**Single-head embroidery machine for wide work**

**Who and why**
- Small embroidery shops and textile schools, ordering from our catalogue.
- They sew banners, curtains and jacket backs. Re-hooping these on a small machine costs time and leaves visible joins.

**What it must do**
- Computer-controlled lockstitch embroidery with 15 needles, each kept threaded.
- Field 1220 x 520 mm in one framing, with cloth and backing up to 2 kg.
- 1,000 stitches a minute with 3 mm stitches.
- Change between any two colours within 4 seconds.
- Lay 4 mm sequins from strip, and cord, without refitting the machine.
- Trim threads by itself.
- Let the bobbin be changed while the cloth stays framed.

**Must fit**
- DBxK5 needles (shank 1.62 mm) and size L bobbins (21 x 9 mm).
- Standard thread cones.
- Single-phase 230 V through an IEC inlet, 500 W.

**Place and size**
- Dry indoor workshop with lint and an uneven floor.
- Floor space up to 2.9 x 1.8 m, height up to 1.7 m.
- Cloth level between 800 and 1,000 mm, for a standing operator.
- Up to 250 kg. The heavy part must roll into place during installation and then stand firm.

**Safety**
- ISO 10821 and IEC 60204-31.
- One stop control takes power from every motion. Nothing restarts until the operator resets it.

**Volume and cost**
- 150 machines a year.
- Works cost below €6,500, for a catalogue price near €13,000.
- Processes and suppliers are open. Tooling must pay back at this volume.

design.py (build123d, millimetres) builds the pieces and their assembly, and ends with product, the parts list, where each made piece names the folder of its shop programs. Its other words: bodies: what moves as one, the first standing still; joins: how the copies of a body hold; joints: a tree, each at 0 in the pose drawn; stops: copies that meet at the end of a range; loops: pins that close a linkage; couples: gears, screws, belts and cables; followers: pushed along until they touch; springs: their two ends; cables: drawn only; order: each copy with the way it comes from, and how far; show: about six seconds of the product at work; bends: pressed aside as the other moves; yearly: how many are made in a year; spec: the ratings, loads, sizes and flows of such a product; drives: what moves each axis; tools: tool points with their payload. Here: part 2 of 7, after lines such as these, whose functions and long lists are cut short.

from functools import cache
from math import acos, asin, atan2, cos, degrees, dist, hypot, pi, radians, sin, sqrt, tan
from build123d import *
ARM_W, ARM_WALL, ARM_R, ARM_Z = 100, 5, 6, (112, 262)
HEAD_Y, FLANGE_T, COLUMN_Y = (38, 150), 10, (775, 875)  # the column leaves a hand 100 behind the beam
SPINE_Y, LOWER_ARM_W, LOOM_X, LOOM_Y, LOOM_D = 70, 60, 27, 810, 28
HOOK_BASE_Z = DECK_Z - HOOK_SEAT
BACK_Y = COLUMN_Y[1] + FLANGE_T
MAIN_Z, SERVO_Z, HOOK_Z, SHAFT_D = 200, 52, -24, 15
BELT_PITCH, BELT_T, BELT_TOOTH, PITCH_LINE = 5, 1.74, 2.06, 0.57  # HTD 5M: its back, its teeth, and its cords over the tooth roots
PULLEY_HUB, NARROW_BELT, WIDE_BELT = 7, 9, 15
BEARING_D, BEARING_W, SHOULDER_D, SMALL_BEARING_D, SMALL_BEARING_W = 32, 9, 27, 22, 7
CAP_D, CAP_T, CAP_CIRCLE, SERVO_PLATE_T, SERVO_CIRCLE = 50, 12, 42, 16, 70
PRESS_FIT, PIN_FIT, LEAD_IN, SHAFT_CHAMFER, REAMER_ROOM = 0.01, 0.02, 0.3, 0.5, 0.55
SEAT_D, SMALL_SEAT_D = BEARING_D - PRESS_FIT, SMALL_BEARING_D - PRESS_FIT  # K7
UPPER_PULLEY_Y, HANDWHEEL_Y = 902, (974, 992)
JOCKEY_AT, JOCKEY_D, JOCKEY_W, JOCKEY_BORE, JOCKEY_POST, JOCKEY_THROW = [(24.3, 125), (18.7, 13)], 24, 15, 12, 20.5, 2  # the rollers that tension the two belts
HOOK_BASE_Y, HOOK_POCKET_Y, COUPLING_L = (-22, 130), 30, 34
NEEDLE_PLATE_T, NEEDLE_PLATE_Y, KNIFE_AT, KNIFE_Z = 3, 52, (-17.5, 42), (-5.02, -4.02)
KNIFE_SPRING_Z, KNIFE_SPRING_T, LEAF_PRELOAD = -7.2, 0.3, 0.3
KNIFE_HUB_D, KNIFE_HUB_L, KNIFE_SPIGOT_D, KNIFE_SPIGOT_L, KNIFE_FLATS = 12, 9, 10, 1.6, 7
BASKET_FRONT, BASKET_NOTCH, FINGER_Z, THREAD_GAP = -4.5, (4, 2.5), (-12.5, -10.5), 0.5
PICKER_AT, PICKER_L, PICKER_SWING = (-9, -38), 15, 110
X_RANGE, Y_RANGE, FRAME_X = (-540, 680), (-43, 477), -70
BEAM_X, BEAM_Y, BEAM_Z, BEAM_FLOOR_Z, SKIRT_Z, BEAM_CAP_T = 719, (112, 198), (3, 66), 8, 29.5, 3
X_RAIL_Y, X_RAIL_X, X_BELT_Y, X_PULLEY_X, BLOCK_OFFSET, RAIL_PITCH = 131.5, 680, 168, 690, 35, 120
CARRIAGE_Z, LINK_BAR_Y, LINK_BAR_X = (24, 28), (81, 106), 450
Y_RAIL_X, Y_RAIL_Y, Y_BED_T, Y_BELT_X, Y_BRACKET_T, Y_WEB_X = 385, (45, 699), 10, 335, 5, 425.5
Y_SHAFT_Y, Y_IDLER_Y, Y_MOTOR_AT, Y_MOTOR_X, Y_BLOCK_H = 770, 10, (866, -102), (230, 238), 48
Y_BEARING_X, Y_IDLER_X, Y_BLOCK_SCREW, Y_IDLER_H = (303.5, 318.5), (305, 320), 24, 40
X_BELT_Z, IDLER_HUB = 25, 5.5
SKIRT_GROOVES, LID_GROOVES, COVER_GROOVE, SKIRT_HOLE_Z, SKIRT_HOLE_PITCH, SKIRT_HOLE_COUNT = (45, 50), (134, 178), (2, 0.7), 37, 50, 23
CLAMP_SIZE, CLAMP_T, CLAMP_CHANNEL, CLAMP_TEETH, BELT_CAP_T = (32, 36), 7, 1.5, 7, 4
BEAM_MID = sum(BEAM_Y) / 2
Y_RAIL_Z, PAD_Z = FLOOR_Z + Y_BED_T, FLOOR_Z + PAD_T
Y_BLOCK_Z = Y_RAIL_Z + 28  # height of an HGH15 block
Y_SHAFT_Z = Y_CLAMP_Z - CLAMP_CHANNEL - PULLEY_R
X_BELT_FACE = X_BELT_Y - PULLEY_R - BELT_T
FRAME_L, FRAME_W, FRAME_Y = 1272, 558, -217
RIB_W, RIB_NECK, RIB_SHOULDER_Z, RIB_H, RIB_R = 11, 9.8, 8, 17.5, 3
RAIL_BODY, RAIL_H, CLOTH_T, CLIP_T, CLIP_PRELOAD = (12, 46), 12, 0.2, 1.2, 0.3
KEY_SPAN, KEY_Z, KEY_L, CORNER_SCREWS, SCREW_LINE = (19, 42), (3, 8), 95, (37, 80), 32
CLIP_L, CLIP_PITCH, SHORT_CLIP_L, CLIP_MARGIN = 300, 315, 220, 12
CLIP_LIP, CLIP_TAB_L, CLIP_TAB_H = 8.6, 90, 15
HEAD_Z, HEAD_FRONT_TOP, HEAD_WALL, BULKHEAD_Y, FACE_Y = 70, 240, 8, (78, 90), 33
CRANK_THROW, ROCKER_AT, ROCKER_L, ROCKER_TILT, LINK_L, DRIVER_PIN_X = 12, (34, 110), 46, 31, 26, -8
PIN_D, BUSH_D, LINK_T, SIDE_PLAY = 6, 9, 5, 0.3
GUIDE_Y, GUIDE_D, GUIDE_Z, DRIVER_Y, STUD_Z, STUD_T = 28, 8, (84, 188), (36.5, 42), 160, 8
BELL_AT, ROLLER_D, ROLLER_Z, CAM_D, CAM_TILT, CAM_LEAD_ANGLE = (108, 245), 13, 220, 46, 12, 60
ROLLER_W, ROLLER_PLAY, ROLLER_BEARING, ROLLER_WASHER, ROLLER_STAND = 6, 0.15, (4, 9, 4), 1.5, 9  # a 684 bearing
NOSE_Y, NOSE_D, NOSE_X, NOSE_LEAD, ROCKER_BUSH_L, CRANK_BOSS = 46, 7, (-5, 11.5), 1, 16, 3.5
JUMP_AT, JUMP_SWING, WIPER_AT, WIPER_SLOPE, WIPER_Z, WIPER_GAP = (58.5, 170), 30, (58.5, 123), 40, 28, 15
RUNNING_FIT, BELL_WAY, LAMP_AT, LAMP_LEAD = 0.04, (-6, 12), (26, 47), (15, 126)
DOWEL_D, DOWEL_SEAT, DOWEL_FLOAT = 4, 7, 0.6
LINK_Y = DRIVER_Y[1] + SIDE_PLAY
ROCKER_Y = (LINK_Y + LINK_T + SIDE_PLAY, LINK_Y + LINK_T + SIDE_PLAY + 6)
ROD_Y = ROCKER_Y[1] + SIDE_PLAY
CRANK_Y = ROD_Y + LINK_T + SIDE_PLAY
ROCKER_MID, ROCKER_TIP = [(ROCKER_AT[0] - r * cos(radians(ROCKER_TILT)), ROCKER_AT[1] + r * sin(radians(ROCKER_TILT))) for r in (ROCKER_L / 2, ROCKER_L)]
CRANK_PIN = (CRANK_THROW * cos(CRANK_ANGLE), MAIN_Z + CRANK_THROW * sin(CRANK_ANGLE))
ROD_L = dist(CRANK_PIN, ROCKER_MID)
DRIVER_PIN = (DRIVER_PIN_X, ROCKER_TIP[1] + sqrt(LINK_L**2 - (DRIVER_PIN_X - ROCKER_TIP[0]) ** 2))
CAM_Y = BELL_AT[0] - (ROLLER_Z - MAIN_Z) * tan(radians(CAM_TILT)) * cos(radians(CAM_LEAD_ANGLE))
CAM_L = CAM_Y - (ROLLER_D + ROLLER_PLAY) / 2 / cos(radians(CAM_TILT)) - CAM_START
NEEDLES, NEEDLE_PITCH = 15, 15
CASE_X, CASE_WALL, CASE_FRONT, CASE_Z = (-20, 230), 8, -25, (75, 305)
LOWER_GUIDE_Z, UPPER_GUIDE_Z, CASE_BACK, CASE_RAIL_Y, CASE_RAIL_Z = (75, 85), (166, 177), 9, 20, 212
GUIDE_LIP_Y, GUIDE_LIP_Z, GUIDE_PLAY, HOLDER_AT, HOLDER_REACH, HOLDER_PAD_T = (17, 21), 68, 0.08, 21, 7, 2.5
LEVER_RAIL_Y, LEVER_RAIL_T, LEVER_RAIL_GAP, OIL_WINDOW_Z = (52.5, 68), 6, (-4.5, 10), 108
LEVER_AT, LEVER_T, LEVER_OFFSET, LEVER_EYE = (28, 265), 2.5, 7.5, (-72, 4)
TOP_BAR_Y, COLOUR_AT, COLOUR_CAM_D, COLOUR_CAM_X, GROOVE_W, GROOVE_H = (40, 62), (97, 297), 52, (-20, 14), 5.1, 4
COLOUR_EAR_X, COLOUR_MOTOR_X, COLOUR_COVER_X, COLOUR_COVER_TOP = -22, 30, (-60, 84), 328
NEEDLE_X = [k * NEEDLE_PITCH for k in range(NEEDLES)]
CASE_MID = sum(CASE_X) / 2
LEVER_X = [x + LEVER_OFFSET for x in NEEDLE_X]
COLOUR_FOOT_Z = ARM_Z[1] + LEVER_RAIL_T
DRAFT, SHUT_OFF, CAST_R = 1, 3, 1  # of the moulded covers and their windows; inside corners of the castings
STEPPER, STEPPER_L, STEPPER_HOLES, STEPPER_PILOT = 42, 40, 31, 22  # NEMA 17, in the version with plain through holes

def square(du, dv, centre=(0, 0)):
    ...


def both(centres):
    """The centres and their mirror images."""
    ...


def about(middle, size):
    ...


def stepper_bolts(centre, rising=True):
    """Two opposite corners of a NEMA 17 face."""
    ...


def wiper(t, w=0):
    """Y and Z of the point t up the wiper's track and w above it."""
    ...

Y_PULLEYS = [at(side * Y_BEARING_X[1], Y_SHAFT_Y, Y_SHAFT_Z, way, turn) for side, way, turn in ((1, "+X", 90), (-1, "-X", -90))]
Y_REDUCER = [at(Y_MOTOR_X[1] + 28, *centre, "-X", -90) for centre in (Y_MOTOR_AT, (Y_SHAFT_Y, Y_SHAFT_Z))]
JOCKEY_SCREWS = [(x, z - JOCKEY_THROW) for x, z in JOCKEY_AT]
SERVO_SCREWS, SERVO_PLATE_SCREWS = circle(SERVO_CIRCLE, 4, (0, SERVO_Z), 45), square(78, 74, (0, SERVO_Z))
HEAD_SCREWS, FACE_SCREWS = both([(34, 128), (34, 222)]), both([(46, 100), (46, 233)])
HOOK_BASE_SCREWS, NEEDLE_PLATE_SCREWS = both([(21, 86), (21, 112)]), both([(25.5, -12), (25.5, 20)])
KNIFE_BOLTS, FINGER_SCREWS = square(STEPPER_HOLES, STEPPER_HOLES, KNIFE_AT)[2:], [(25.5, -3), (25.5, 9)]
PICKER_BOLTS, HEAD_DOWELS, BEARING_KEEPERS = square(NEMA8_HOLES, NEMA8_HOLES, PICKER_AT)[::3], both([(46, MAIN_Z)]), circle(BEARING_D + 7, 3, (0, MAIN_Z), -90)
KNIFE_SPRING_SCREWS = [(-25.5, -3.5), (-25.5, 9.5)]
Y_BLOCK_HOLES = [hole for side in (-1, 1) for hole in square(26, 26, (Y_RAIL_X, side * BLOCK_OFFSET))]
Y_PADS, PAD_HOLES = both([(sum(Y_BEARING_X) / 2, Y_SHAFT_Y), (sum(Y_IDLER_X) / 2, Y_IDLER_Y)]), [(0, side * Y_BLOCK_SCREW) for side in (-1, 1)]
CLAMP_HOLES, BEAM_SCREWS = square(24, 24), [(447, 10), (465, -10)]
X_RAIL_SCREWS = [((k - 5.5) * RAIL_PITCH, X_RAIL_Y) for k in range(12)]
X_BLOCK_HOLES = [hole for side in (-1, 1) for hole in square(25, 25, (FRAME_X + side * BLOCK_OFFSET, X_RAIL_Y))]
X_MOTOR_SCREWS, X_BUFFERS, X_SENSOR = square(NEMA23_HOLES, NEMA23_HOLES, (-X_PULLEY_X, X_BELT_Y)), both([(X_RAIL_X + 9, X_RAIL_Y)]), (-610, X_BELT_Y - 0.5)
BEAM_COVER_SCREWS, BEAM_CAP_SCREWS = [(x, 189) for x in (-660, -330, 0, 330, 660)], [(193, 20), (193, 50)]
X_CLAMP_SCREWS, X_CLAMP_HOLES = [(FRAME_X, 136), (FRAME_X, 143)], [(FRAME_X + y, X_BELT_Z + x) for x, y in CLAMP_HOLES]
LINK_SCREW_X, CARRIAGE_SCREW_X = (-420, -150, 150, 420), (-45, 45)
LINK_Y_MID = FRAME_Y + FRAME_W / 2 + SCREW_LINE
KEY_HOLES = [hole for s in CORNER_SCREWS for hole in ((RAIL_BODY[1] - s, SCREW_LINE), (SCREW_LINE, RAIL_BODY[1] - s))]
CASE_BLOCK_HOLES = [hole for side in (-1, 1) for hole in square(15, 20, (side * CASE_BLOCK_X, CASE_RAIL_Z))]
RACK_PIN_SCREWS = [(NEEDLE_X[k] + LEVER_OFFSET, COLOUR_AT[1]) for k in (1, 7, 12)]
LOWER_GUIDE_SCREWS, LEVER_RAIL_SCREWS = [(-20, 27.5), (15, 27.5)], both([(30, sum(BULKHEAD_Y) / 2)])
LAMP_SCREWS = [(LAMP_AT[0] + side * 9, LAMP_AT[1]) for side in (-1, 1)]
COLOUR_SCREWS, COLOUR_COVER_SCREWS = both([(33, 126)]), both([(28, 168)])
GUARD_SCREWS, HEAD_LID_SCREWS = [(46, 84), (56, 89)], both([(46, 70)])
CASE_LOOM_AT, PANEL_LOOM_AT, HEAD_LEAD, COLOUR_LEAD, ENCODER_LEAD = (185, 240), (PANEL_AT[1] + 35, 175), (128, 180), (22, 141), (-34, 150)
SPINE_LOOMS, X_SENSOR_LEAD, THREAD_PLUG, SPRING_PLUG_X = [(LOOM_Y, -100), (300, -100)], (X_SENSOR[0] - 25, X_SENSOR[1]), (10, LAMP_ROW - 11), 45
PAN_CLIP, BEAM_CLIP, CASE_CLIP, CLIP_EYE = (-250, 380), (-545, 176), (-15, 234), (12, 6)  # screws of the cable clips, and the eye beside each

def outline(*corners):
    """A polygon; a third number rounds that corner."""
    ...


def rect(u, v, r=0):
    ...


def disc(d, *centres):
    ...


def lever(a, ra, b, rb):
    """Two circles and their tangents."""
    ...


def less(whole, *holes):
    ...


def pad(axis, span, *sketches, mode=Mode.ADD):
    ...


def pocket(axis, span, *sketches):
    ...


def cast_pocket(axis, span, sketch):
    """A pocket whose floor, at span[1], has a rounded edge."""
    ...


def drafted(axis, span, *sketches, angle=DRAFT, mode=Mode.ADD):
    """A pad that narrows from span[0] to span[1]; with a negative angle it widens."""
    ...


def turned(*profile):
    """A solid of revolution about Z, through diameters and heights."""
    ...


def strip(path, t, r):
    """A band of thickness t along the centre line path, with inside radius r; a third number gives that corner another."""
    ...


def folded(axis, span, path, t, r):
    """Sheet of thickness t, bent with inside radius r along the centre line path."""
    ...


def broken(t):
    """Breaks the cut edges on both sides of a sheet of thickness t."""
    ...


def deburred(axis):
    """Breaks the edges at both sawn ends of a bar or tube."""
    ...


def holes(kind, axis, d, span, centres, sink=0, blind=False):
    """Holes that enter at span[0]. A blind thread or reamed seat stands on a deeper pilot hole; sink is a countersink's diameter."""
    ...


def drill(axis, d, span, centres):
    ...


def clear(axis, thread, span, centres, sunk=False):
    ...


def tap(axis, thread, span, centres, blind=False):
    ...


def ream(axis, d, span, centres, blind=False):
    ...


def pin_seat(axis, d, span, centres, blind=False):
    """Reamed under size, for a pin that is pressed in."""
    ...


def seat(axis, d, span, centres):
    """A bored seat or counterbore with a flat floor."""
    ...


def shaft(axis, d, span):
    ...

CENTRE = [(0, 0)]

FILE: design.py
def make_servo_plate():
    back = BACK_Y + SERVO_PLATE_T
    with BuildPart() as part:
        pad("Y", (BACK_Y, back), rect(about(0, 94), about(SERVO_Z, 92), 5))
        seat("Y", 82, (BACK_Y, back - 5), [(0, SERVO_Z)])
        seat("Y", 50.1, (back - 5, back), [(0, SERVO_Z)])
        tap("Y", 5, (back, back - 5), SERVO_SCREWS)
        tap("Y", 5, (back, BACK_Y), JOCKEY_SCREWS[1:])
        clear("Y", 5, (back, BACK_Y), SERVO_PLATE_SCREWS)
    return part.part


def make_jockey_post():
    """Turned about its screw with a pin in the cross hole, it moves its roller into the belt."""
    end, journal = JOCKEY_POST + JOCKEY_W + 0.2, JOCKEY_BORE - RUNNING_FIT
    with BuildPart() as part:
        turned((15, 0), (16, 0.5), (16, JOCKEY_POST - 0.5), (15, JOCKEY_POST), (journal, JOCKEY_POST), (journal, end - 0.3), (journal - 0.6, end))
        clear("Z", 5, (end, 0), [(0, JOCKEY_THROW)])
        drill("Y", 3, (-8, -3), [(0, JOCKEY_POST / 2)])
    return part.part


def make_handwheel():
    length = HANDWHEEL_Y[1] - HANDWHEEL_Y[0]
    with BuildPart() as part:
        turned((25, 0), (26, 0.5), (26, 9), (68, 9), (70, 10), (70, length - 1), (68, length))
        ream("Z", SHAFT_D, (0, length), CENTRE)
        tap("Y", 4, (-13, 0), [(0, 4.5)])
    return part.part


def make_hook_base():
    x, spindle = about(0, LOWER_ARM_W), [(0, HOOK_Z)]
    front, back = HOOK_BASE_Y
    well = (KNIFE_Z[0] - 0.1, KNIFE_Z[0] - KNIFE_HUB_L - 0.5)
    with BuildPart() as part:
        pad("Z", (HOOK_BASE_Z, 0), outline((x[0], front, 4), (x[1], front, 4), (x[1], back), (x[0], back)))
        pocket("Z", (-NEEDLE_PLATE_T, 0), rect(about(0, 80), (front - 5, NEEDLE_PLATE_Y)))
        pocket("Z", (-NEEDLE_PLATE_T - 1, 0), rect((-40, -15), (front - 5, HOOK_POCKET_Y - 3), 3))  # seat of the fixed knife
        pocket("Z", (KNIFE_SPRING_Z, 0), rect((-40, -15), (-8, 14)))
        pocket("Z", (KNIFE_Z[0] - 0.1, 0), outline((-21, 10), (8, 10), (8, NEEDLE_PLATE_Y - 2, 3), (-26, NEEDLE_PLATE_Y - 2, 3), (-26, 34, 3), (-21, 30)))
        pocket("Z", (-44, 0), rect((-21, 21), (front - 10, HOOK_POCKET_Y), 6))
        pocket("Z", (HOOK_BASE_Z, 0), rect((-21, 21), (front - 10, 0), 6))  # open below the bobbin case
        pocket("Z", (FINGER_Z[0], 0), rect((15, 40), (-7.5, 14)))
        seat("Z", 10, (0, -10), HOOK_BASE_SCREWS)
        drill("Z", 6.4, (-10, HOOK_BASE_Z), HOOK_BASE_SCREWS)  # with room to centre the plate under the needle
        tap("Z", 3, (-NEEDLE_PLATE_T, -13), NEEDLE_PLATE_SCREWS, blind=True)
        tap("Z", 3, (KNIFE_SPRING_Z, KNIFE_SPRING_Z - 7), KNIFE_SPRING_SCREWS, blind=True)
        tap("Z", 3, (FINGER_Z[0], FINGER_Z[0] - 7), FINGER_SCREWS, blind=True)
        seat("Z", STEPPER_PILOT + 0.2, (HOOK_BASE_Z, HOOK_BASE_Z + 2.5), [KNIFE_AT])
        seat("Z", KNIFE_HUB_D + 1, well, [KNIFE_AT])
        drill("Z", 5.5, (HOOK_BASE_Z + 2.5, well[1]), [KNIFE_AT])
        drill("X", 4, (x[0], KNIFE_AT[0]), [(KNIFE_AT[1], KNIFE_Z[0] - KNIFE_HUB_L / 2)])  # way to the set screw of the knife's hub
        tap("Z", 3, (HOOK_BASE_Z, -44), KNIFE_BOLTS[:1])
        tap("Z", 3, (HOOK_BASE_Z, HOOK_BASE_Z + 6), KNIFE_BOLTS[1:], blind=True)
        drill("X", 15.5, (x[1], 21), [PICKER_AT])  # NEMA 8 pilot
        tap("X", 2, (x[1], x[1] - 6), PICKER_BOLTS, blind=True)
        holes("bore", "Y", SMALL_SEAT_D, (back, back - SMALL_BEARING_W), spindle, sink=SMALL_BEARING_D + 1)  # 608
        drill("Y", 17, (back - SMALL_BEARING_W, HOOK_POCKET_Y + SMALL_BEARING_W), spindle)
        seat("Y", SMALL_SEAT_D, (HOOK_POCKET_Y, HOOK_POCKET_Y + SMALL_BEARING_W), spindle)
    return part.part


def make_needle_plate():
    x = LOWER_ARM_W / 2
    with BuildPart() as part:
        pad("Z", (-NEEDLE_PLATE_T, 0), outline((-x, HOOK_BASE_Y[0], 4), (x, HOOK_BASE_Y[0], 4), (x, NEEDLE_PLATE_Y - 0.3, 1), (-x, NEEDLE_PLATE_Y - 0.3, 1)))
        holes("drill", "Z", 2, (0, -NEEDLE_PLATE_T), CENTRE, sink=2.8)
        clear("Z", 3, (0, -NEEDLE_PLATE_T), NEEDLE_PLATE_SCREWS, sunk=True)
    return part.part


FIXED_EDGE, KNIFE_BEVEL = [(-10, -8), (-10, 2)], 25


def make_fixed_knife():
    """Behind its edge it lies over the arm of the moving knife all the way, so that the two close like scissors."""
    z, (a, b) = -NEEDLE_PLATE_T - 1, FIXED_EDGE
    with BuildPart() as part:
        pad("Z", (z, z + 1), outline((-30, -17, 1), (-21, -17, 1), (-21, a[1], 1), a, b, (-14, b[1], 0.5), (-14, b[1] + 2, 0.5), (-10, b[1] + 2, 1), (3, 24, 3), (3, 34, 2),
                                    (-20, 34, 1), (-20, 25, 1), (-30, 25, 1)))
        pocket("Y", (a[1] - 1, b[1] + 1), outline((a[0], z), (a[0], z + 2), (a[0] - 2 / tan(radians(KNIFE_BEVEL)), z + 2)))
        clear("Z", 3, (z + 1, z), NEEDLE_PLATE_SCREWS[:2])
    return part.part


def make_knife_spring():
    """It presses the moving knife up against the fixed one."""
    root, top = KNIFE_SPRING_Z + KNIFE_SPRING_T / 2, KNIFE_Z[0] + LEAF_PRELOAD - KNIFE_SPRING_T / 2
    with BuildPart() as part:
        folded("Y", (-7.5, 13.5), [(-29.5, root), (-21, root), (-15, top), (-11.5, top), (-7.5, top - 1.5)], KNIFE_SPRING_T, 1.5)
        pocket("Z", (-9, -3), rect((-22, 0), (3, 20), 0.5))
        clear("Z", 3, about(root, KNIFE_SPRING_T), KNIFE_SPRING_SCREWS)
    return part.part


def knife_flats(play=0):
    """What the two flats take off the spigot of the knife's hub."""
    return [rect(about(0, KNIFE_HUB_D), (side * (KNIFE_FLATS + play) / 2, side * KNIFE_HUB_D / 2)) for side in (-1, 1)]


def make_knife_hub():
    """Its set screw bears on the flat of the stepper's shaft; the moving knife lies on its shoulder, at z = 0."""
    with BuildPart() as part:
        turned((KNIFE_HUB_D - 2 * LEAD_IN, -KNIFE_HUB_L), (KNIFE_HUB_D, LEAD_IN - KNIFE_HUB_L), (KNIFE_HUB_D, 0), (KNIFE_SPIGOT_D, 0),
               (KNIFE_SPIGOT_D, KNIFE_SPIGOT_L - LEAD_IN), (KNIFE_SPIGOT_D - 2 * LEAD_IN, KNIFE_SPIGOT_L))
        pocket("Z", (0, KNIFE_SPIGOT_L), *knife_flats())
        ream("Z", 5, (-KNIFE_HUB_L, KNIFE_SPIGOT_L), CENTRE)
        tap("X", 3, (-KNIFE_HUB_D / 2, 0), [(0, -KNIFE_HUB_L / 2)])
    return part.part


def make_moving_knife():
    """Swinging out, its slope lifts the threads over the barb; swinging back, the notch draws them under the fixed edge."""
    with BuildPart() as part:
        pad("Z", KNIFE_Z, disc(15), outline((-3, 0), (-3, -42, 1), (2.5, -45.5, 0.4), (-3.5, -48.8, 0.15), (3, -49.5, 3), (11, -42, 1), (3, -34, 3), (3, 0)))
        pocket("Z", KNIFE_Z, less(disc(KNIFE_SPIGOT_D + 0.1), *knife_flats(0.1)))
    return part.part


def make_position_finger():
    """Its nose lies in the notch at the top of the hook's basket; the thread slips through the gap between them."""
    nose, tip, bridge = BASKET_NOTCH[0] / 2 - THREAD_GAP, BASKET_FRONT + BASKET_NOTCH[1] - THREAD_GAP, BASKET_FRONT - 2
    with BuildPart() as part:
        pad("Z", FINGER_Z, outline((29.5, -7, 1), (29.5, 13, 1), (21.5, 13, 1), (21.5, 0, 2), (14, bridge, 3), (nose, bridge, 0.8), (nose, tip, 0.6), (-nose, tip, 0.6),
                                   (-nose, bridge - 5.5, 2), (16, bridge - 5.5, 3), (19.5, -7, 1)))
        clear("Z", 3, FINGER_Z[::-1], FINGER_SCREWS)
    return part.part


def make_picker():
    """For a trim it rises into the window of the bobbin case, where its fork keeps the loop and stills the bobbin; parked, it lies below the bobbin's way out."""
    with BuildPart() as part:
        pad("Z", (-7, 4), rect((13, 20.5), (-4, 4), 1))
        pad("Z", (-1, 1), outline((20.5, -3), (20.5, -9, 3), (4.5, -9, 2), (4.5, -PICKER_L, 0.9), (2.5, -PICKER_L, 0.9), (2.5, -9, 2), (-2.5, -9, 2), (-2.5, -PICKER_L, 0.9),
                                  (-4.5, -PICKER_L, 0.9), (-4.5, -5, 2), (13, -5, 1.6), (13, -3)))
        ream("X", 4, (20.5, 13), CENTRE)
        tap("Z", 3, (-7, 0), [(16.5, 0)])
    return part.part


# ================================================================ Y and X drives
def make_cross_shaft():
    with BuildPart() as part:
        shaft("X", SHAFT_D, about(0, 2 * (Y_BELT_X + 11)))
        drill("Z", 3, about(0, SHAFT_D)[::-1], [((place * Pos(Z=PULLEY_HUB / 2)).position.X, 0) for place in Y_PULLEYS + Y_REDUCER[1:]])
    return part.part


def make_y_bearing_block():
    with BuildPart() as part:
        pad("X", Y_BEARING_X, rect(about(0, 62), (PAD_Z, PAD_Z + Y_BLOCK_H)))
        holes("bore", "X", SEAT_D, (Y_BEARING_X[1], Y_BEARING_X[1] - BEARING_W), [(0, Y_SHAFT_Z)], sink=BEARING_D + 1)  # 6002
        seat("X", SHOULDER_D, (Y_BEARING_X[1] - BEARING_W, Y_BEARING_X[0]), [(0, Y_SHAFT_Z)])
        clear("Z", 6, (PAD_Z + Y_BLOCK_H, PAD_Z), [(sum(Y_BEARING_X) / 2, y) for _, y in PAD_HOLES])
    return part.part


def make_y_idler_block():
    with BuildPart() as part:
        pad("Y", about(0, 62), rect(Y_IDLER_X, (PAD_Z, PAD_Z + Y_IDLER_H)))
        tap("X", 8, Y_IDLER_X[::-1], [(0, Y_SHAFT_Z)])
        drill("Z", 9, (PAD_Z + Y_IDLER_H, PAD_Z), [(sum(Y_IDLER_X) / 2, y) for _, y in PAD_HOLES])  # with room to tension the belt
    return part.part


def make_y_bracket():
    low, high = Y_BLOCK_Z + Y_BRACKET_T / 2, BEAM_Z[0] - Y_BRACKET_T / 2
    half, top = 60, (BEAM_Y[1] - BEAM_Y[0]) / 2
    with BuildPart() as part:
        folded("Y", (-half, half), [(Y_BELT_X - 17, low), (Y_WEB_X, low), (Y_WEB_X, high), (475, high)], Y_BRACKET_T, Y_BRACKET_T)
        pocket("X", (Y_WEB_X - 5, 480), *[outline((side * half, -85), (side * top, -50), (side * top, 10), (side * half, 10)) for side in (-1, 1)])
        clear("Z", 4, about(low, Y_BRACKET_T), Y_BLOCK_HOLES)
        tap("Z", 4, about(low, Y_BRACKET_T)[::-1], [(Y_BELT_X + x, y) for x, y in CLAMP_HOLES])
        clear("Z", 5, about(high, Y_BRACKET_T), BEAM_SCREWS)
    return part.part


def make_belt_clamp():
    """Its grooves take seven teeth of the HTD 5M belt; its channel is shallower than the belt's back, which it squeezes."""
    (width, length), reach = CLAMP_SIZE, WIDE_BELT / 2 - 0.5
    grooves = [(k - CLAMP_TEETH // 2) * BELT_PITCH for k in range(CLAMP_TEETH)]
    with BuildPart() as part:
        pad("Z", (0, CLAMP_T), rect(about(0, width), about(0, length), 2))
        pocket("Z", (0, CLAMP_CHANNEL), rect(about(0, WIDE_BELT + 2.6), about(0, length + 4)))
        pocket("Z", (CLAMP_CHANNEL, CLAMP_CHANNEL + BELT_TOOTH + 0.14), *[lever((-reach, y), 1.6, (reach, y), 1.6) for y in grooves])
        clear("Z", 4, (0, CLAMP_T), CLAMP_HOLES)
    return part.part


def make_belt_cap():
    with BuildPart() as part:
        pad("Z", (0, BELT_CAP_T), rect(about(0, CLAMP_SIZE[0] + 2), about(0, CLAMP_SIZE[1]), 2))
        clear("Z", 4, (BELT_CAP_T, 0), CLAMP_HOLES)
    return part.part


def make_beam():
    (front, back), floor = BEAM_Y, (BEAM_FLOOR_Z, BEAM_Z[0])
    top = BEAM_Z[1] - 3
    ribs = [corner for _, z in BEAM_CAP_SCREWS for corner in ((back - 4, z - 4, 1), (back - 9, z - 4, 1), (back - 9, z + 4, 1), (back - 4, z + 4, 1))]
    with BuildPart() as part:
        pad("X", about(0, 2 * BEAM_X), outline((front, BEAM_Z[0], 1), (front, 14, 1), (front + 3, 14, 1), (front + 3, BEAM_FLOOR_Z, 1), (back - 4, BEAM_FLOOR_Z, 0.3), *ribs,
                                              (back - 4, top - 5, 1), (back - 15, top - 5, 1), (back - 15, top, 1), (back, top, 1), (back, BEAM_Z[0], 1)))
        tap("Z", 3, floor, X_RAIL_SCREWS)
        tap("Z", 4, floor[::-1], [*X_MOTOR_SCREWS, BEAM_CLIP])
        drill("Y", 5, (back, back - 4), X_CLAMP_HOLES)  # ways to the screws of the belt clamp
        tap("Z", 5, floor[::-1], [(side * x, BEAM_MID + side * y) for side in (-1, 1) for x, y in BEAM_SCREWS] + X_BUFFERS + [X_SENSOR])
        drill("Z", 12, floor[::-1], [(X_PULLEY_X, X_BELT_Y)])  # with room to tension the belt
        drill("Z", 39, floor[::-1], [(-X_PULLEY_X, X_BELT_Y)])  # NEMA 23 pilot
        drill("Z", 8, floor[::-1], [X_SENSOR_LEAD])
        tap("Z", 3, (top, top - 5), BEAM_COVER_SCREWS)
        for side in (-1, 1):
            tap("X", 4, (side * BEAM_X, side * (BEAM_X - 9)), BEAM_CAP_SCREWS, blind=True)
    return part.part


def make_beam_cover():
    (front, back), top, (width, depth) = BEAM_Y, BEAM_Z[1], COVER_GROOVE
    with BuildPart() as part:
        pad("X", about(0, 2 * BEAM_X), outline((front, SKIRT_Z, 0.5), (front, top - 11, 5), (front + 14, top, 5), (back, top, 1), (back, top - 3, 0.5),
                                              (front + 15, top - 3, 3), (front + 2.5, top - 12.5, 3), (front + 2.5, SKIRT_Z, 0.5)))
        pocket("X", about(0, 2 * BEAM_X), *[rect(about(front, 2 * depth), about(z, width)) for z in SKIRT_GROOVES], *[rect(about(y, width), about(top, 2 * depth)) for y in LID_GROOVES])
        drill("Y", 3.4, (front, front + 2.5), [((k - SKIRT_HOLE_COUNT // 2) * SKIRT_HOLE_PITCH, SKIRT_HOLE_Z) for k in range(SKIRT_HOLE_COUNT)])
        clear("Z", 3, (top, top - 3), BEAM_COVER_SCREWS, sunk=True)
    return part.part


def make_beam_cap():
    (front, back), (low, top) = BEAM_Y, BEAM_Z
    with BuildPart() as part:
        pad("X", (0, BEAM_CAP_T), outline((front - 1, low, 2), (front - 1, top - 10, 6), (front + 14, top + 1, 6), (back + 2, top + 1, 2), (back + 2, low, 2)))
        clear("X", 4, (0, BEAM_CAP_T), BEAM_CAP_SCREWS)
    return part.part


def make_x_carriage():
    with BuildPart() as part:
        pad("Z", CARRIAGE_Z, rect(about(FRAME_X, 126), (LINK_BAR_Y[0], X_BELT_FACE - 3.3), 3))
        clear("Z", 3, CARRIAGE_Z, X_BLOCK_HOLES)
        clear("Z", 5, CARRIAGE_Z, [(FRAME_X + x, LINK_Y_MID) for x in CARRIAGE_SCREW_X])
        tap("Z", 3, CARRIAGE_Z[::-1], X_CLAMP_SCREWS)
    return part.part


def make_x_belt_block():
    top, low = X_BELT_Z + 18, X_BELT_Z - CLAMP_SIZE[0] / 2
    with BuildPart() as part:
        pad("X", about(FRAME_X, 36), outline((132, CARRIAGE_Z[1]), (X_BELT_FACE - 3, CARRIAGE_Z[1]), (X_BELT_FACE - 3, low), (X_BELT_FACE, low), (X_BELT_FACE, top), (132, top)))
        clear("Z", 3, (CARRIAGE_Z[1], top), X_CLAMP_SCREWS)
        tap("Y", 4, (X_BELT_FACE, X_BELT_FACE - 3), X_CLAMP_HOLES[:2])
        tap("Y", 4, (X_BELT_FACE, X_BELT_FACE - 8), X_CLAMP_HOLES[2:], blind=True)
    return part.part


def make_link_bar():
    through = (CARRIAGE_Z[0], RAIL_H)
    with BuildPart() as part:
        pad("X", about(0, 2 * LINK_BAR_X), rect(LINK_BAR_Y, through[::-1]))
        deburred("X")
        clear("Z", 4, through, [(x, LINK_Y_MID) for x in LINK_SCREW_X], sunk=True)
        tap("Z", 5, through, [(x, LINK_Y_MID) for x in CARRIAGE_SCREW_X])
    return part.part


# ================================================================ Border frame
def over_rib(offset, t=0, jaw=0):
    """The line that runs so far outside the rib, from its inner neck over its top to its outer neck; t is the thickness of a band along it."""
    neck, side, top, r = RIB_NECK / 2 + offset - jaw, RIB_W / 2 + offset, RIB_H + offset, RIB_R + offset - t / 2
    low = RIB_SHOULDER_Z - offset / 4
    half = [(neck, low - jaw * 5 / 3), (side, low + 1), (side, top, r)]
    return [(-y, *rest) for y, *rest in half] + half[::-1]


def frame_rail(length):
    """A mitred rail along X, with its rib on the axis and its body toward +Y."""
    end, reach = length / 2, RAIL_BODY[1] + 5
    body = outline((-RIB_NECK / 2, 0, 0.5), *over_rib(0), (RIB_NECK / 2, 3, 0.5), (KEY_SPAN[0] - 3, 3, 1), (KEY_SPAN[0] - 3, RAIL_H, 1), (RAIL_BODY[1], RAIL_H, 1), (RAIL_BODY[1], 0, 1))
    pad("X", about(0, length + 2 * reach), less(body, rect(about(0, RIB_NECK - 4), (3, RIB_H - 2), 1)))
    pocket("X", about(0, length + 2 * reach), rect((KEY_SPAN[0] - 0.2, KEY_SPAN[1] + 0.2), (KEY_Z[0], KEY_Z[1] + 0.2), 0.4))
    pocket("Z", (-1, 30), *[outline((side * (end - 10), -10), (side * (end + reach), reach), (side * (end + reach), -10)) for side in (-1, 1)])
    clear("Z", 4, (RAIL_H, KEY_Z[1]), both([(end + RAIL_BODY[1] - s, SCREW_LINE) for s in CORNER_SCREWS]))


def make_frame_front_rail():
    with BuildPart() as part:
        frame_rail(FRAME_L)
    return part.part


def make_frame_back_rail():
    with BuildPart() as part:
        frame_rail(FRAME_L)
        tap("Z", 4, (RAIL_H, KEY_Z[1]), [(x, SCREW_LINE) for x in LINK_SCREW_X])
    return part.part


def make_frame_side_rail():
    with BuildPart() as part:
        frame_rail(FRAME_W)
    return part.part


def make_corner_key():
    (inner, outer), end = KEY_SPAN, RAIL_BODY[1] - KEY_L
    with BuildPart() as part:
        pad("Z", KEY_Z, outline((outer, outer, 2), (end, outer, 3), (end, inner, 3), (inner, inner, 0.4), (inner, end, 3), (outer, end, 3)))
        tap("Z", 4, KEY_Z[::-1], KEY_HOLES)
    return part.part


def clip(length):
    """Its long leg takes the cloth down to the table, its jaws pinch it on the rib's neck, and a thumb peels it off by the tab."""
    line = over_rib(CLOTH_T + CLIP_T / 2, CLIP_T, CLIP_PRELOAD)
    jaw = line[-1][0]
    pad("X", about(0, length), strip([(-jaw - 1.6, 0.5), (-jaw, 5), *line, (jaw, 6.4), (jaw + 1.5, 4.1), (jaw + 5.5, 8.5), (jaw + 6.5, CLIP_TAB_H)], CLIP_T, 0.4))
    pocket("Y", (CLIP_LIP, RAIL_BODY[1]), less(rect(about(0, length), (0, RIB_H)), rect(about(0, CLIP_TAB_L), (0, RIB_H))))


def make_cloth_clip():
    with BuildPart() as part:
        clip(CLIP_L)
    return part.part


def make_short_cloth_clip():
    with BuildPart() as part:
        clip(SHORT_CLIP_L)
    return part.part


# ================================================================ Head
def dowel_slot():
    """The second dowel only keeps the head from turning about the first."""
    x, z = HEAD_DOWELS[1]
    near, far = about(x, DOWEL_FLOAT)
    return lever((near, z), DOWEL_D / 2, (far, z), DOWEL_D / 2)


def make_head():
    x, inner = about(0, ARM_W), about(0, ARM_W - 2 * HEAD_WALL)
    (front, back), (wall_front, wall_back) = HEAD_Y, BULKHEAD_Y
    left, main = (x[0], inner[0]), [(0, MAIN_Z)]
    with BuildPart() as part:
        pad("Y", (front, wall_back), outline((x[0], HEAD_Z, ARM_R), (x[1], HEAD_Z, ARM_R), (x[1], HEAD_FRONT_TOP), (x[0], HEAD_FRONT_TOP)))
        pad("Y", (wall_front, back), rect(x, ARM_Z, ARM_R))
        cast_pocket("Y", (front, wall_front), outline((inner[0], HEAD_Z + 6, 5), (inner[1], HEAD_Z + 6, 5), (inner[1], ARM_Z[1] + 5, 2), (inner[0], ARM_Z[1] + 5, 2)))
        (boss_x, low), (_, high), wall = *HEAD_SCREWS[2:], inner[1]
        half = [(boss_x - 7, ARM_Z[0] + 6, 3), (boss_x - 7, low + 7, 7), (wall, low + 7, 3), (wall, high - 7, 3), (boss_x - 7, high - 7, 6.5), (boss_x - 7, high + 7, 6.5), (wall, high + 7, 3), (wall, ARM_Z[1] - 6, 5)]
        cast_pocket("Y", (back, wall_back), outline(*half, *[(-u, v, r) for u, v, r in half[::-1]]))
        pocket("Y", (wall_front, back), rect(BELL_WAY, (228, ARM_Z[1] + 5), 3))  # way of the bell crank
        pad("Y", (ROCKER_Y[1] + 0.1, wall_front), disc(15, ROCKER_AT), rect((ROCKER_AT[0], inner[1] + 1), about(ROCKER_AT[1], 15)))
        holes("bore", "Y", SEAT_D, (wall_front, wall_front + BEARING_W), main, sink=BEARING_D + 1)  # 6002
        seat("Y", SHOULDER_D, (wall_front + BEARING_W, wall_back), main)
        clear("Y", 6, (wall_front, back), HEAD_SCREWS)
        tap("Y", 4, (front, front + 9), FACE_SCREWS, blind=True)
        ream("Y", BUSH_D, (ROCKER_Y[1] + 0.1, ROCKER_Y[1] + ROCKER_BUSH_L + 3), [ROCKER_AT], blind=True)
        tap("Y", 4, (wall_front, wall_front + 8), BEARING_KEEPERS, blind=True)
        ream("Y", DOWEL_D, (back, back - DOWEL_SEAT), HEAD_DOWELS[:1], blind=True)
        pocket("Y", (back - DOWEL_SEAT, back), dowel_slot())
        drill("X", 7, left, [(round(CAM_Y), MAIN_Z + 5)])  # the cam's groove is greased through it
        tap("Z", 4, (ARM_Z[1], ARM_Z[1] - 8), LEVER_RAIL_SCREWS, blind=True)
        tap("Z", 3, (HEAD_Z, HEAD_Z + 6), LAMP_SCREWS)
        drill("Z", 4, (HEAD_Z, HEAD_Z + 6), [LAMP_AT])
        drill("Y", 4, BULKHEAD_Y, [LAMP_LEAD])
        ream("X", GUIDE_D, x, [BELL_AT])
        drill("X", STEPPER_PILOT + 0.5, left, [JUMP_AT])
        drill("X", 8, left, [WIPER_AT])
        drill("X", 20, left, [HEAD_LEAD])
        tap("X", 3, left, stepper_bolts(JUMP_AT, False) + stepper_bolts(WIPER_AT) + GUARD_SCREWS)
        tap("Z", 5, (ARM_Z[1], ARM_Z[1] - 6), COLOUR_SCREWS)
        drill("Z", 9, (ARM_Z[1], ARM_Z[1] - 6), [COLOUR_LEAD])
        tap("Z", 3, (HEAD_FRONT_TOP, HEAD_FRONT_TOP - 7), HEAD_LID_SCREWS, blind=True)
    return part.part


def make_head_lid():
    span = (HEAD_FRONT_TOP, HEAD_FRONT_TOP + 1)
    with BuildPart() as part:
        pad("Z", span, less(rect(about(0, ARM_W), (FACE_Y, BULKHEAD_Y[0] - 0.5), 2), rect(about(0, 9), (66, BULKHEAD_Y[1]), 2)))
        clear("Z", 3, span, HEAD_LID_SCREWS)
        drill("Z", 4, span, [(round(CRANK_PIN[0]) - 8, ROD_Y + LINK_T / 2), (DRIVER_PIN_X, LINK_Y + LINK_T / 2), (ROCKER_MID[0], ROCKER_Y[1])])  # oil holes over rod, link and rocker
    return part.part


def make_head_face():
    """Its raised frame holds the guide shaft, and keeps fingers from the window behind the needle case."""
    plate, guide, right = (FACE_Y, HEAD_Y[0]), [(0, GUIDE_Y)], 22
    with BuildPart() as part:
        pad("Y", plate, rect(about(0, ARM_W), (HEAD_Z, HEAD_FRONT_TOP), 4))
        pad("Y", (CASE_RAIL_Y + 1.25, FACE_Y), rect((-27, right), GUIDE_Z, 2))
        pocket("Y", (CASE_RAIL_Y, HEAD_Y[0]), rect((-23, 18), (95, 177), 3))
        holes("ream", "Z", GUIDE_D, GUIDE_Z, guide)
        tap("X", 4, (right, 0), [(GUIDE_Y - 1, GUIDE_Z[1] - 5.5)])
        drill("Z", 2.5, (GUIDE_Z[1], 177), [(-6.5, GUIDE_Y)])  # oil hole over the driver
        tap("Z", 4, (GUIDE_Z[0], GUIDE_Z[0] + 8), LOWER_GUIDE_SCREWS, blind=True)
        clear("Y", 4, plate[::-1], FACE_SCREWS)
        clear("Y", 3, plate[::-1], CASE_BLOCK_HOLES)
    return part.part


def make_lower_guide():
    """The lip of the case's guide strip runs in its groove. It is set in Y, on wide holes, for the gap between needle and hook."""
    (front, back), low, top = GUIDE_LIP_Y, GUIDE_LIP_Z - 5, GUIDE_Z[0]
    with BuildPart() as part:
        pad("Z", (low, top), rect((-27, 22), (CASE_BACK + 3.5, FACE_Y - 0.6), 1))
        pocket("Z", (LOWER_GUIDE_Z[0] - 0.5, top), rect((-30, 25), (0, back)))
        pocket("Z", (GUIDE_LIP_Z - 0.5, top), rect((-30, 25), (front - GUIDE_PLAY, back)))
        seat("Z", 8, (low, low + 7), LOWER_GUIDE_SCREWS)
        drill("Z", 5, (low + 7, top), LOWER_GUIDE_SCREWS)
    return part.part


def make_lever_rail():
    """It lies in the forks of the idle take-up levers and locks them; in its gap the bell crank's nose takes over."""
    (front, back), (left, right), x = LEVER_RAIL_Y, LEVER_RAIL_GAP, 46
    start, end, span = LEVER_X[0] - NEEDLE_X[-1] - 3, LEVER_X[-1] + 3, (COLOUR_FOOT_Z, ARM_Z[1])
    with BuildPart() as part:
        pad("Z", span, outline((start, front, 2), (left, front, 1), (left, 84, 3), (right, 84, 3), (right, front, 1), (end, front, 2), (end, back - 6, 2), (x, back + 4, 3), (x, 134, 3),
                               (-x, 134, 3), (-x, back + 4, 3), (start, back - 6, 2)))
        broken(span[1] - span[0])
        clear("Z", 4, span, LEVER_RAIL_SCREWS, sunk=True)
        drill("Z", 6, span, COLOUR_SCREWS)
    return part.part


def make_guide_shaft():
    with BuildPart() as part:
        shaft("Z", GUIDE_D - RUNNING_FIT, GUIDE_Z)
    return part.part


def make_crank():
    """Its pin lies toward +X and its balance weight toward -X; z runs forward from the bearing."""
    length = BULKHEAD_Y[0] - CRANK_Y
    with BuildPart() as part:
        pad("Z", (CRANK_BOSS, length), lever((-4, 0), 17, (CRANK_THROW + 1, 0), 6.5))
        pad("Z", (0, CRANK_BOSS), disc(20))
        ream("Z", SHAFT_D, (length, 0), CENTRE)
        pin_seat("Z", PIN_D, (length, length - 7), [(CRANK_THROW, 0)], blind=True)
        tap("X", 5, (CRANK_THROW + 7.5, 0), [(0, CRANK_SEAT[1])])
    return part.part


def link(length):
    pad("Z", (0, LINK_T), disc(14, (0, 0), (length, 0)), rect((0, length), about(0, 8)))
    ream("Z", BUSH_D, (LINK_T, 0), [(0, 0), (length, 0)])


def make_needle_rod():
    with BuildPart() as part:
        link(ROD_L)
    return part.part


def make_driver_link():
    with BuildPart() as part:
        link(LINK_L)
    return part.part


def make_rocker():
    through = (ROCKER_Y[1] - ROCKER_Y[0], 0)
    with BuildPart() as part:
        pad("Z", through, lever((0, 0), 7.5, (ROCKER_L, 0), 6))
        pin_seat("Z", PIN_D, through, [(0, 0), (ROCKER_L / 2, 0), (ROCKER_L, 0)])
    return part.part


JAW_H, JAW_SPRING_X, JAW_SPRING_Y = 16, 10.5, (28, 39)


def make_driver():
    height = about(STUD_Z, JAW_H + 12.2)
    with BuildPart() as part:
        pad("Z", height, outline((-15, DRIVER_Y[1]), (-15, DRIVER_Y[0]), (-6.5, DRIVER_Y[0]), (-6.5, GUIDE_Y - 6.5), (6.5, GUIDE_Y - 6.5), (6.5, DRIVER_Y[0]), (15, DRIVER_Y[0]), (15, DRIVER_Y[1])))
        pocket("Y", (15, DRIVER_Y[0]), rect(about(0, 20), about(STUD_Z, JAW_H + 0.2)))
        ream("Z", GUIDE_D, height[::-1], [(0, GUIDE_Y)])
        pin_seat("Y", PIN_D, DRIVER_Y, [DRIVER_PIN])
        seat("Y", 5, (DRIVER_Y[0], JAW_SPRING_Y[1]), [(JAW_SPRING_X, STUD_Z)])
    return part.part

def make_driver_jaw():
    """The nose takes the stud, which slides in by the flares of its slot; the jump cam pushes the fin, the spring the tail; the heel stops on the driver."""
    height, y = about(STUD_Z, JAW_H), GUIDE_Y
    with BuildPart() as part:
        pad("Z", height, outline((-2.5, 12.5), (2.5, 12.5), (2.5, y - 7, 3), (7, y - 4, 3), (14, y - 3), (14, y), (7.5, y, 2.2), (5, y + 7, 3), (-5, y + 7, 3), (-9, DRIVER_Y[0]),
                                 (-12, DRIVER_Y[0]), (-12, y + 3.7, 2.2), (-20, y + 3.7), (-20, y + 0.9), (-8, y - 2, 3), (-2.5, y - 7, 3)))
        flare = [(6, STUD_T / 2 + 1.15), (2.5, STUD_T / 2 + 1.15), (1.3, STUD_T / 2 + 0.15)]
        lip = flare + [(-x, z) for x, z in flare[::-1]]
        pocket("Y", (10, 18), outline(*[(x, STUD_Z + z) for x, z in lip], *[(x, STUD_Z - z) for x, z in lip[::-1]]))
        ream("Z", GUIDE_D, height[::-1], [(0, y)])
    return part.part


def make_jump_cam():
    """Swung forward, its flat holds the jaw aside for the top 14 of the stroke, and its ramp turns the rising jaw before that meets the stud."""
    with BuildPart() as part:
        pad("Z", (16.5, 21.5), disc(14), outline((-2, 6.7), (-35.8, -10, 3), (-35.8, -18, 6), (-25.5, -30.5, 2), (4.5, -5.3)))
        pad("Z", (0, 16.5), disc(14))
        ream("Z", 5, (0, 21.5), CENTRE)
        tap("X", 3, (-7, 0), [(0, 6)])
    return part.part


def make_take_up_cam():
    """Two of these face each other and form the groove; the thick side lies toward -X."""
    rise = CAM_D / 2 * tan(radians(CAM_TILT))
    with BuildPart() as part:
        turned((19, 0), (20, 0.5), (20, 4), (22, 5), (CAM_D - 1, 5), (CAM_D, 5.5), (CAM_D, CAM_L + rise + 0.5))
        cam_face(rise)
        ream("Z", SHAFT_D, (0, CAM_L + rise + 0.5), CENTRE)
        tap("X", 4, (-CAM_D / 2, 0), [(0, 9.5)])
    return part.part


def cam_face(rise):
    pocket("Y", about(0, 2 * CAM_D), outline((-CAM_D, CAM_L + 2 * rise), (CAM_D, CAM_L - 2 * rise), (CAM_D, 40), (-CAM_D, 40)))


def make_bell_crank():
    """The cones of its nose lead the forks on from the lever rail."""
    (y, z), nose, foot = BELL_AT, (NOSE_Y, LEVER_AT[1]), ROLLER_Z + ROLLER_STAND
    with BuildPart() as part:
        pad("X", (-3.5, 3.5), disc(15, BELL_AT), outline((y, z + 5), (78, z + 4, 4), (68, nose[1] + 2.5, 3), (NOSE_Y, nose[1] + 2.5), (NOSE_Y, nose[1] - 2.5), (63.5, nose[1] - 2.5, 2),
                                                       (72, z - 4, 6), (y - 4.5, z - 6, 4), (y - 4.5, foot), (y + 4.5, foot), (y + 4.5, z)))
        pad("X", NOSE_X, disc(NOSE_D, nose))
        ends = part.edges().filter_by(GeomType.CIRCLE).group_by(Axis.X)
        chamfer(ends[0] + ends[-1], NOSE_LEAD)
        ream("X", GUIDE_D, (3.5, -3.5), [BELL_AT])
        tap("Z", 4, (foot, foot + 8.5), [(0, y)], blind=True)
        tap("Y", 3, (y + 7.5, y), [(0, z)])
    return part.part


def make_cam_roller():
    """It rolls in the groove on a ball bearing; its face is a sphere, since the walls of the groove lean."""
    with BuildPart() as part:
        Sphere(ROLLER_D / 2)
        pad("Z", about(0, ROLLER_W), disc(2 * ROLLER_D), mode=Mode.INTERSECT)
        drill("Z", ROLLER_BEARING[1] - PRESS_FIT, about(0, ROLLER_W), CENTRE)  # 684
    return part.part


def make_bell_shaft():
    with BuildPart() as part:
        shaft("X", GUIDE_D - RUNNING_FIT, about(0, ARM_W))
    return part.part


def spacer(length):
    turned((12, 0), (12, length))
    drill("Z", 8.2, (0, length), CENTRE)


def make_bell_spacer():
    with BuildPart() as part:
        spacer(ARM_W / 2 - HEAD_WALL - 3.6)
    return part.part


WIPER_TAB, WIPER_T, WIPER_W, WIPER_CRANK, WIPER_SHANK = 121, 1.5, 6, 58, (-0.7, 1.8)


def make_wiper_blade():
    """Its y runs up the track. Going out, the slanted end pushes the thread aside; coming back, the hook takes it."""
    x = -ARM_W / 2 - WIPER_T / 2 - 0.1
    with BuildPart() as part:
        folded("Z", about(0, WIPER_W), [(-1.8, 28.4), (3.6, 23), (3.6, WIPER_CRANK), (x, WIPER_CRANK), (x, WIPER_TAB + 5)], WIPER_T, WIPER_T)
        for edge, side in zip(WIPER_SHANK, (-4, 4)):  # it passes through the thread holder, and between needle and foot
            pocket("Y", (15, WIPER_CRANK + 2), outline((6, side), (6, edge), (-4, edge), (-18, side)))
        holes("drill", "X", 3, about(x, WIPER_T)[::-1], [(WIPER_TAB, 0)], sink=4.2)
    return part.part


def make_wiper_guard():
    x = -ARM_W / 2
    with BuildPart() as part:
        pad("X", (x - 4, x), lever((42, 64), 18.5, (52, 86), 11))
        pocket("X", (x - WIPER_T - 0.3, x), outline(*[wiper(t, side * (WIPER_W / 2 + 0.15)) for t, side in ((20, -1), (110, -1), (110, 1), (20, 1))]))
        clear("X", 3, (x, x - 4), GUARD_SCREWS)
    return part.part


def make_wiper_lever():
    with BuildPart() as part:
        pad("Z", (0, 3), less(lever((0, 0), 6, (40, 0), 5), lever((34.5, 0), 2.05, (40, 0), 2.05)))
        pad("Z", (3, 7.5), disc(12))
        ream("Z", 5, (7.5, 0), CENTRE)
        tap("X", 3, (-6, 0), [(0, 4)])
    return part.part


# ================================================================ Colour change
def make_colour_bracket():
    y, z = COLOUR_AT
    ear, top = (COLOUR_EAR_X - 10, COLOUR_EAR_X), COLOUR_FOOT_Z + 6
    plate = (COLOUR_MOTOR_X, COLOUR_MOTOR_X - 6)
    with BuildPart() as part:
        pad("Z", (COLOUR_FOOT_Z, top), outline((-46, y - 20, 3), (-21, y - 20, 1), (-21, y + 17, 6.5), (16, y + 17, 6.5), (16, y - 20, 1), (46, y - 20, 3), (46, 134, 3), (-46, 134, 3)))
        pad("Z", (top, z + 16), rect(ear, about(y, 32)))
        pad("Z", (top, z + 21), rect(plate[::-1], (y - 20, y + 20)))
        clear("Z", 5, (top, COLOUR_FOOT_Z), COLOUR_SCREWS)
        holes("bore", "X", SMALL_SEAT_D, (ear[0], ear[0] + SMALL_BEARING_W), [COLOUR_AT], sink=SMALL_BEARING_D + 1)  # 608
        drill("X", 17, (ear[0] + SMALL_BEARING_W, ear[1]), [COLOUR_AT])
        seat("X", STEPPER_PILOT + 0.1, plate, [COLOUR_AT])
        tap("X", 3, plate, stepper_bolts(COLOUR_AT))
    return part.part


def make_colour_cam():
    """A right-hand groove of one needle pitch a turn, which locks itself and leaves the pins 0.07 of play; it has no dwells"""
    (start, end), hub, lead = COLOUR_CAM_X, COLOUR_MOTOR_X - 7, GROOVE_H + 0.5
    with BuildPart() as part:
        turned((COLOUR_CAM_D - 2 * lead, start), (COLOUR_CAM_D, start + lead), (COLOUR_CAM_D, end - lead), (COLOUR_CAM_D - 2 * lead, end), (16, end), (16, hub - 0.5), (15, hub))
        cam_groove()
        ream("Z", 5, (hub, 4), CENTRE, blind=True)
        pin_seat("Z", 8, (start, start + 13), CENTRE, blind=True)
        tap("Y", 4, (-8, 0), [(0, end + 4.5)])
    return part.part


def cam_groove():
    r = COLOUR_CAM_D / 2
    section = Plane.XZ * rect((r - GROOVE_H, r + 1), about(0, GROOVE_W))
    turn = Solid.sweep(section.face(), Wire([Edge.make_helix(NEEDLE_PITCH, NEEDLE_PITCH, r)]), is_frenet=True)
    for k in range(-2, 2):
        add(Pos(Z=k * NEEDLE_PITCH) * turn, mode=Mode.SUBTRACT)


def make_colour_rack():
    """A pin for each needle; two run in the cam at a time."""
    seat_y, z = TOP_BAR_Y[1], COLOUR_AT[1]
    with BuildPart() as part:
        pad("Y", (seat_y, seat_y + 7.5), rect((-8, NEEDLE_X[-1] + 8), about(z, 12), 2))
        pad("Y", (seat_y + 7.5, seat_y + 12), disc(5, *[(x, z) for x in NEEDLE_X]))
        clear("Y", 3, (seat_y + 7.5, seat_y), RACK_PIN_SCREWS, sunk=True)
    return part.part


COLOUR_COVER_Y, COLOUR_COVER_T, COLOUR_FOOT_Y, COVER_ROOT_R = (COLOUR_AT[0] - 21, HEAD_Y[1] + 6), 2.5, 176, 1.5


def colour_cover_room():
    """Its hollow, the windows for cam and bracket, and the slot for the shaft of the hand knob."""
    (left, right), (front, back), low, t = COLOUR_COVER_X, COLOUR_COVER_Y, ARM_Z[1], COLOUR_COVER_T
    with BuildPart(mode=Mode.PRIVATE) as part:
        drafted("Z", (low, COLOUR_COVER_TOP - t), rect((left + t, right - t), (front + t, back - t), 2.5))
        fillet(part.faces().sort_by(Axis.Z)[-1].edges(), t / 2)
        drafted("Z", (low, COLOUR_COVER_TOP - 1.5 * t), rect((COLOUR_EAR_X - 2, right - 7), (front - 4, front + 9)), angle=SHUT_OFF)
        drafted("Z", (low, low + 14), rect((left + 7, 0), (front - 4, front + 9)), angle=SHUT_OFF)
        drafted("Z", (low, COLOUR_AT[1] + 4), rect((right - 8, right + 4), about(COLOUR_AT[0], 12)), angle=SHUT_OFF)
    return part.part


def make_colour_cover():
    low, back = ARM_Z[1], COLOUR_COVER_Y[1]
    with BuildPart() as part:
        drafted("Z", (low, COLOUR_COVER_TOP), rect(COLOUR_COVER_X, COLOUR_COVER_Y, 5))
        fillet(part.faces().sort_by(Axis.Z)[-1].edges(), 3.5)
        drafted("Z", (low, low + 3), outline((-38, back - 2), (38, back - 2), (38, COLOUR_FOOT_Y, 5), (-38, COLOUR_FOOT_Y, 5)))
        fillet(part.edges().sort_by_distance((0, back, low + 3))[0], COVER_ROOT_R)
        add(colour_cover_room(), mode=Mode.SUBTRACT)
        clear("Z", 4, (low + 3, low), COLOUR_COVER_SCREWS)
    return part.part


# ================================================================ Needle case
def is_root(part, edge):
    """An edge on which a cross bar meets the inside of a wall."""
    middle = edge @ 0.5
    return abs(abs(middle.X - CASE_MID) - (CASE_X[1] - CASE_WALL - CASE_MID)) < 0.01 and all(
        part.part.is_inside(middle + Vector(0.2 if middle.X > CASE_MID else -0.2, dy, dz)) for dy, dz in square(0.4, 0.4))
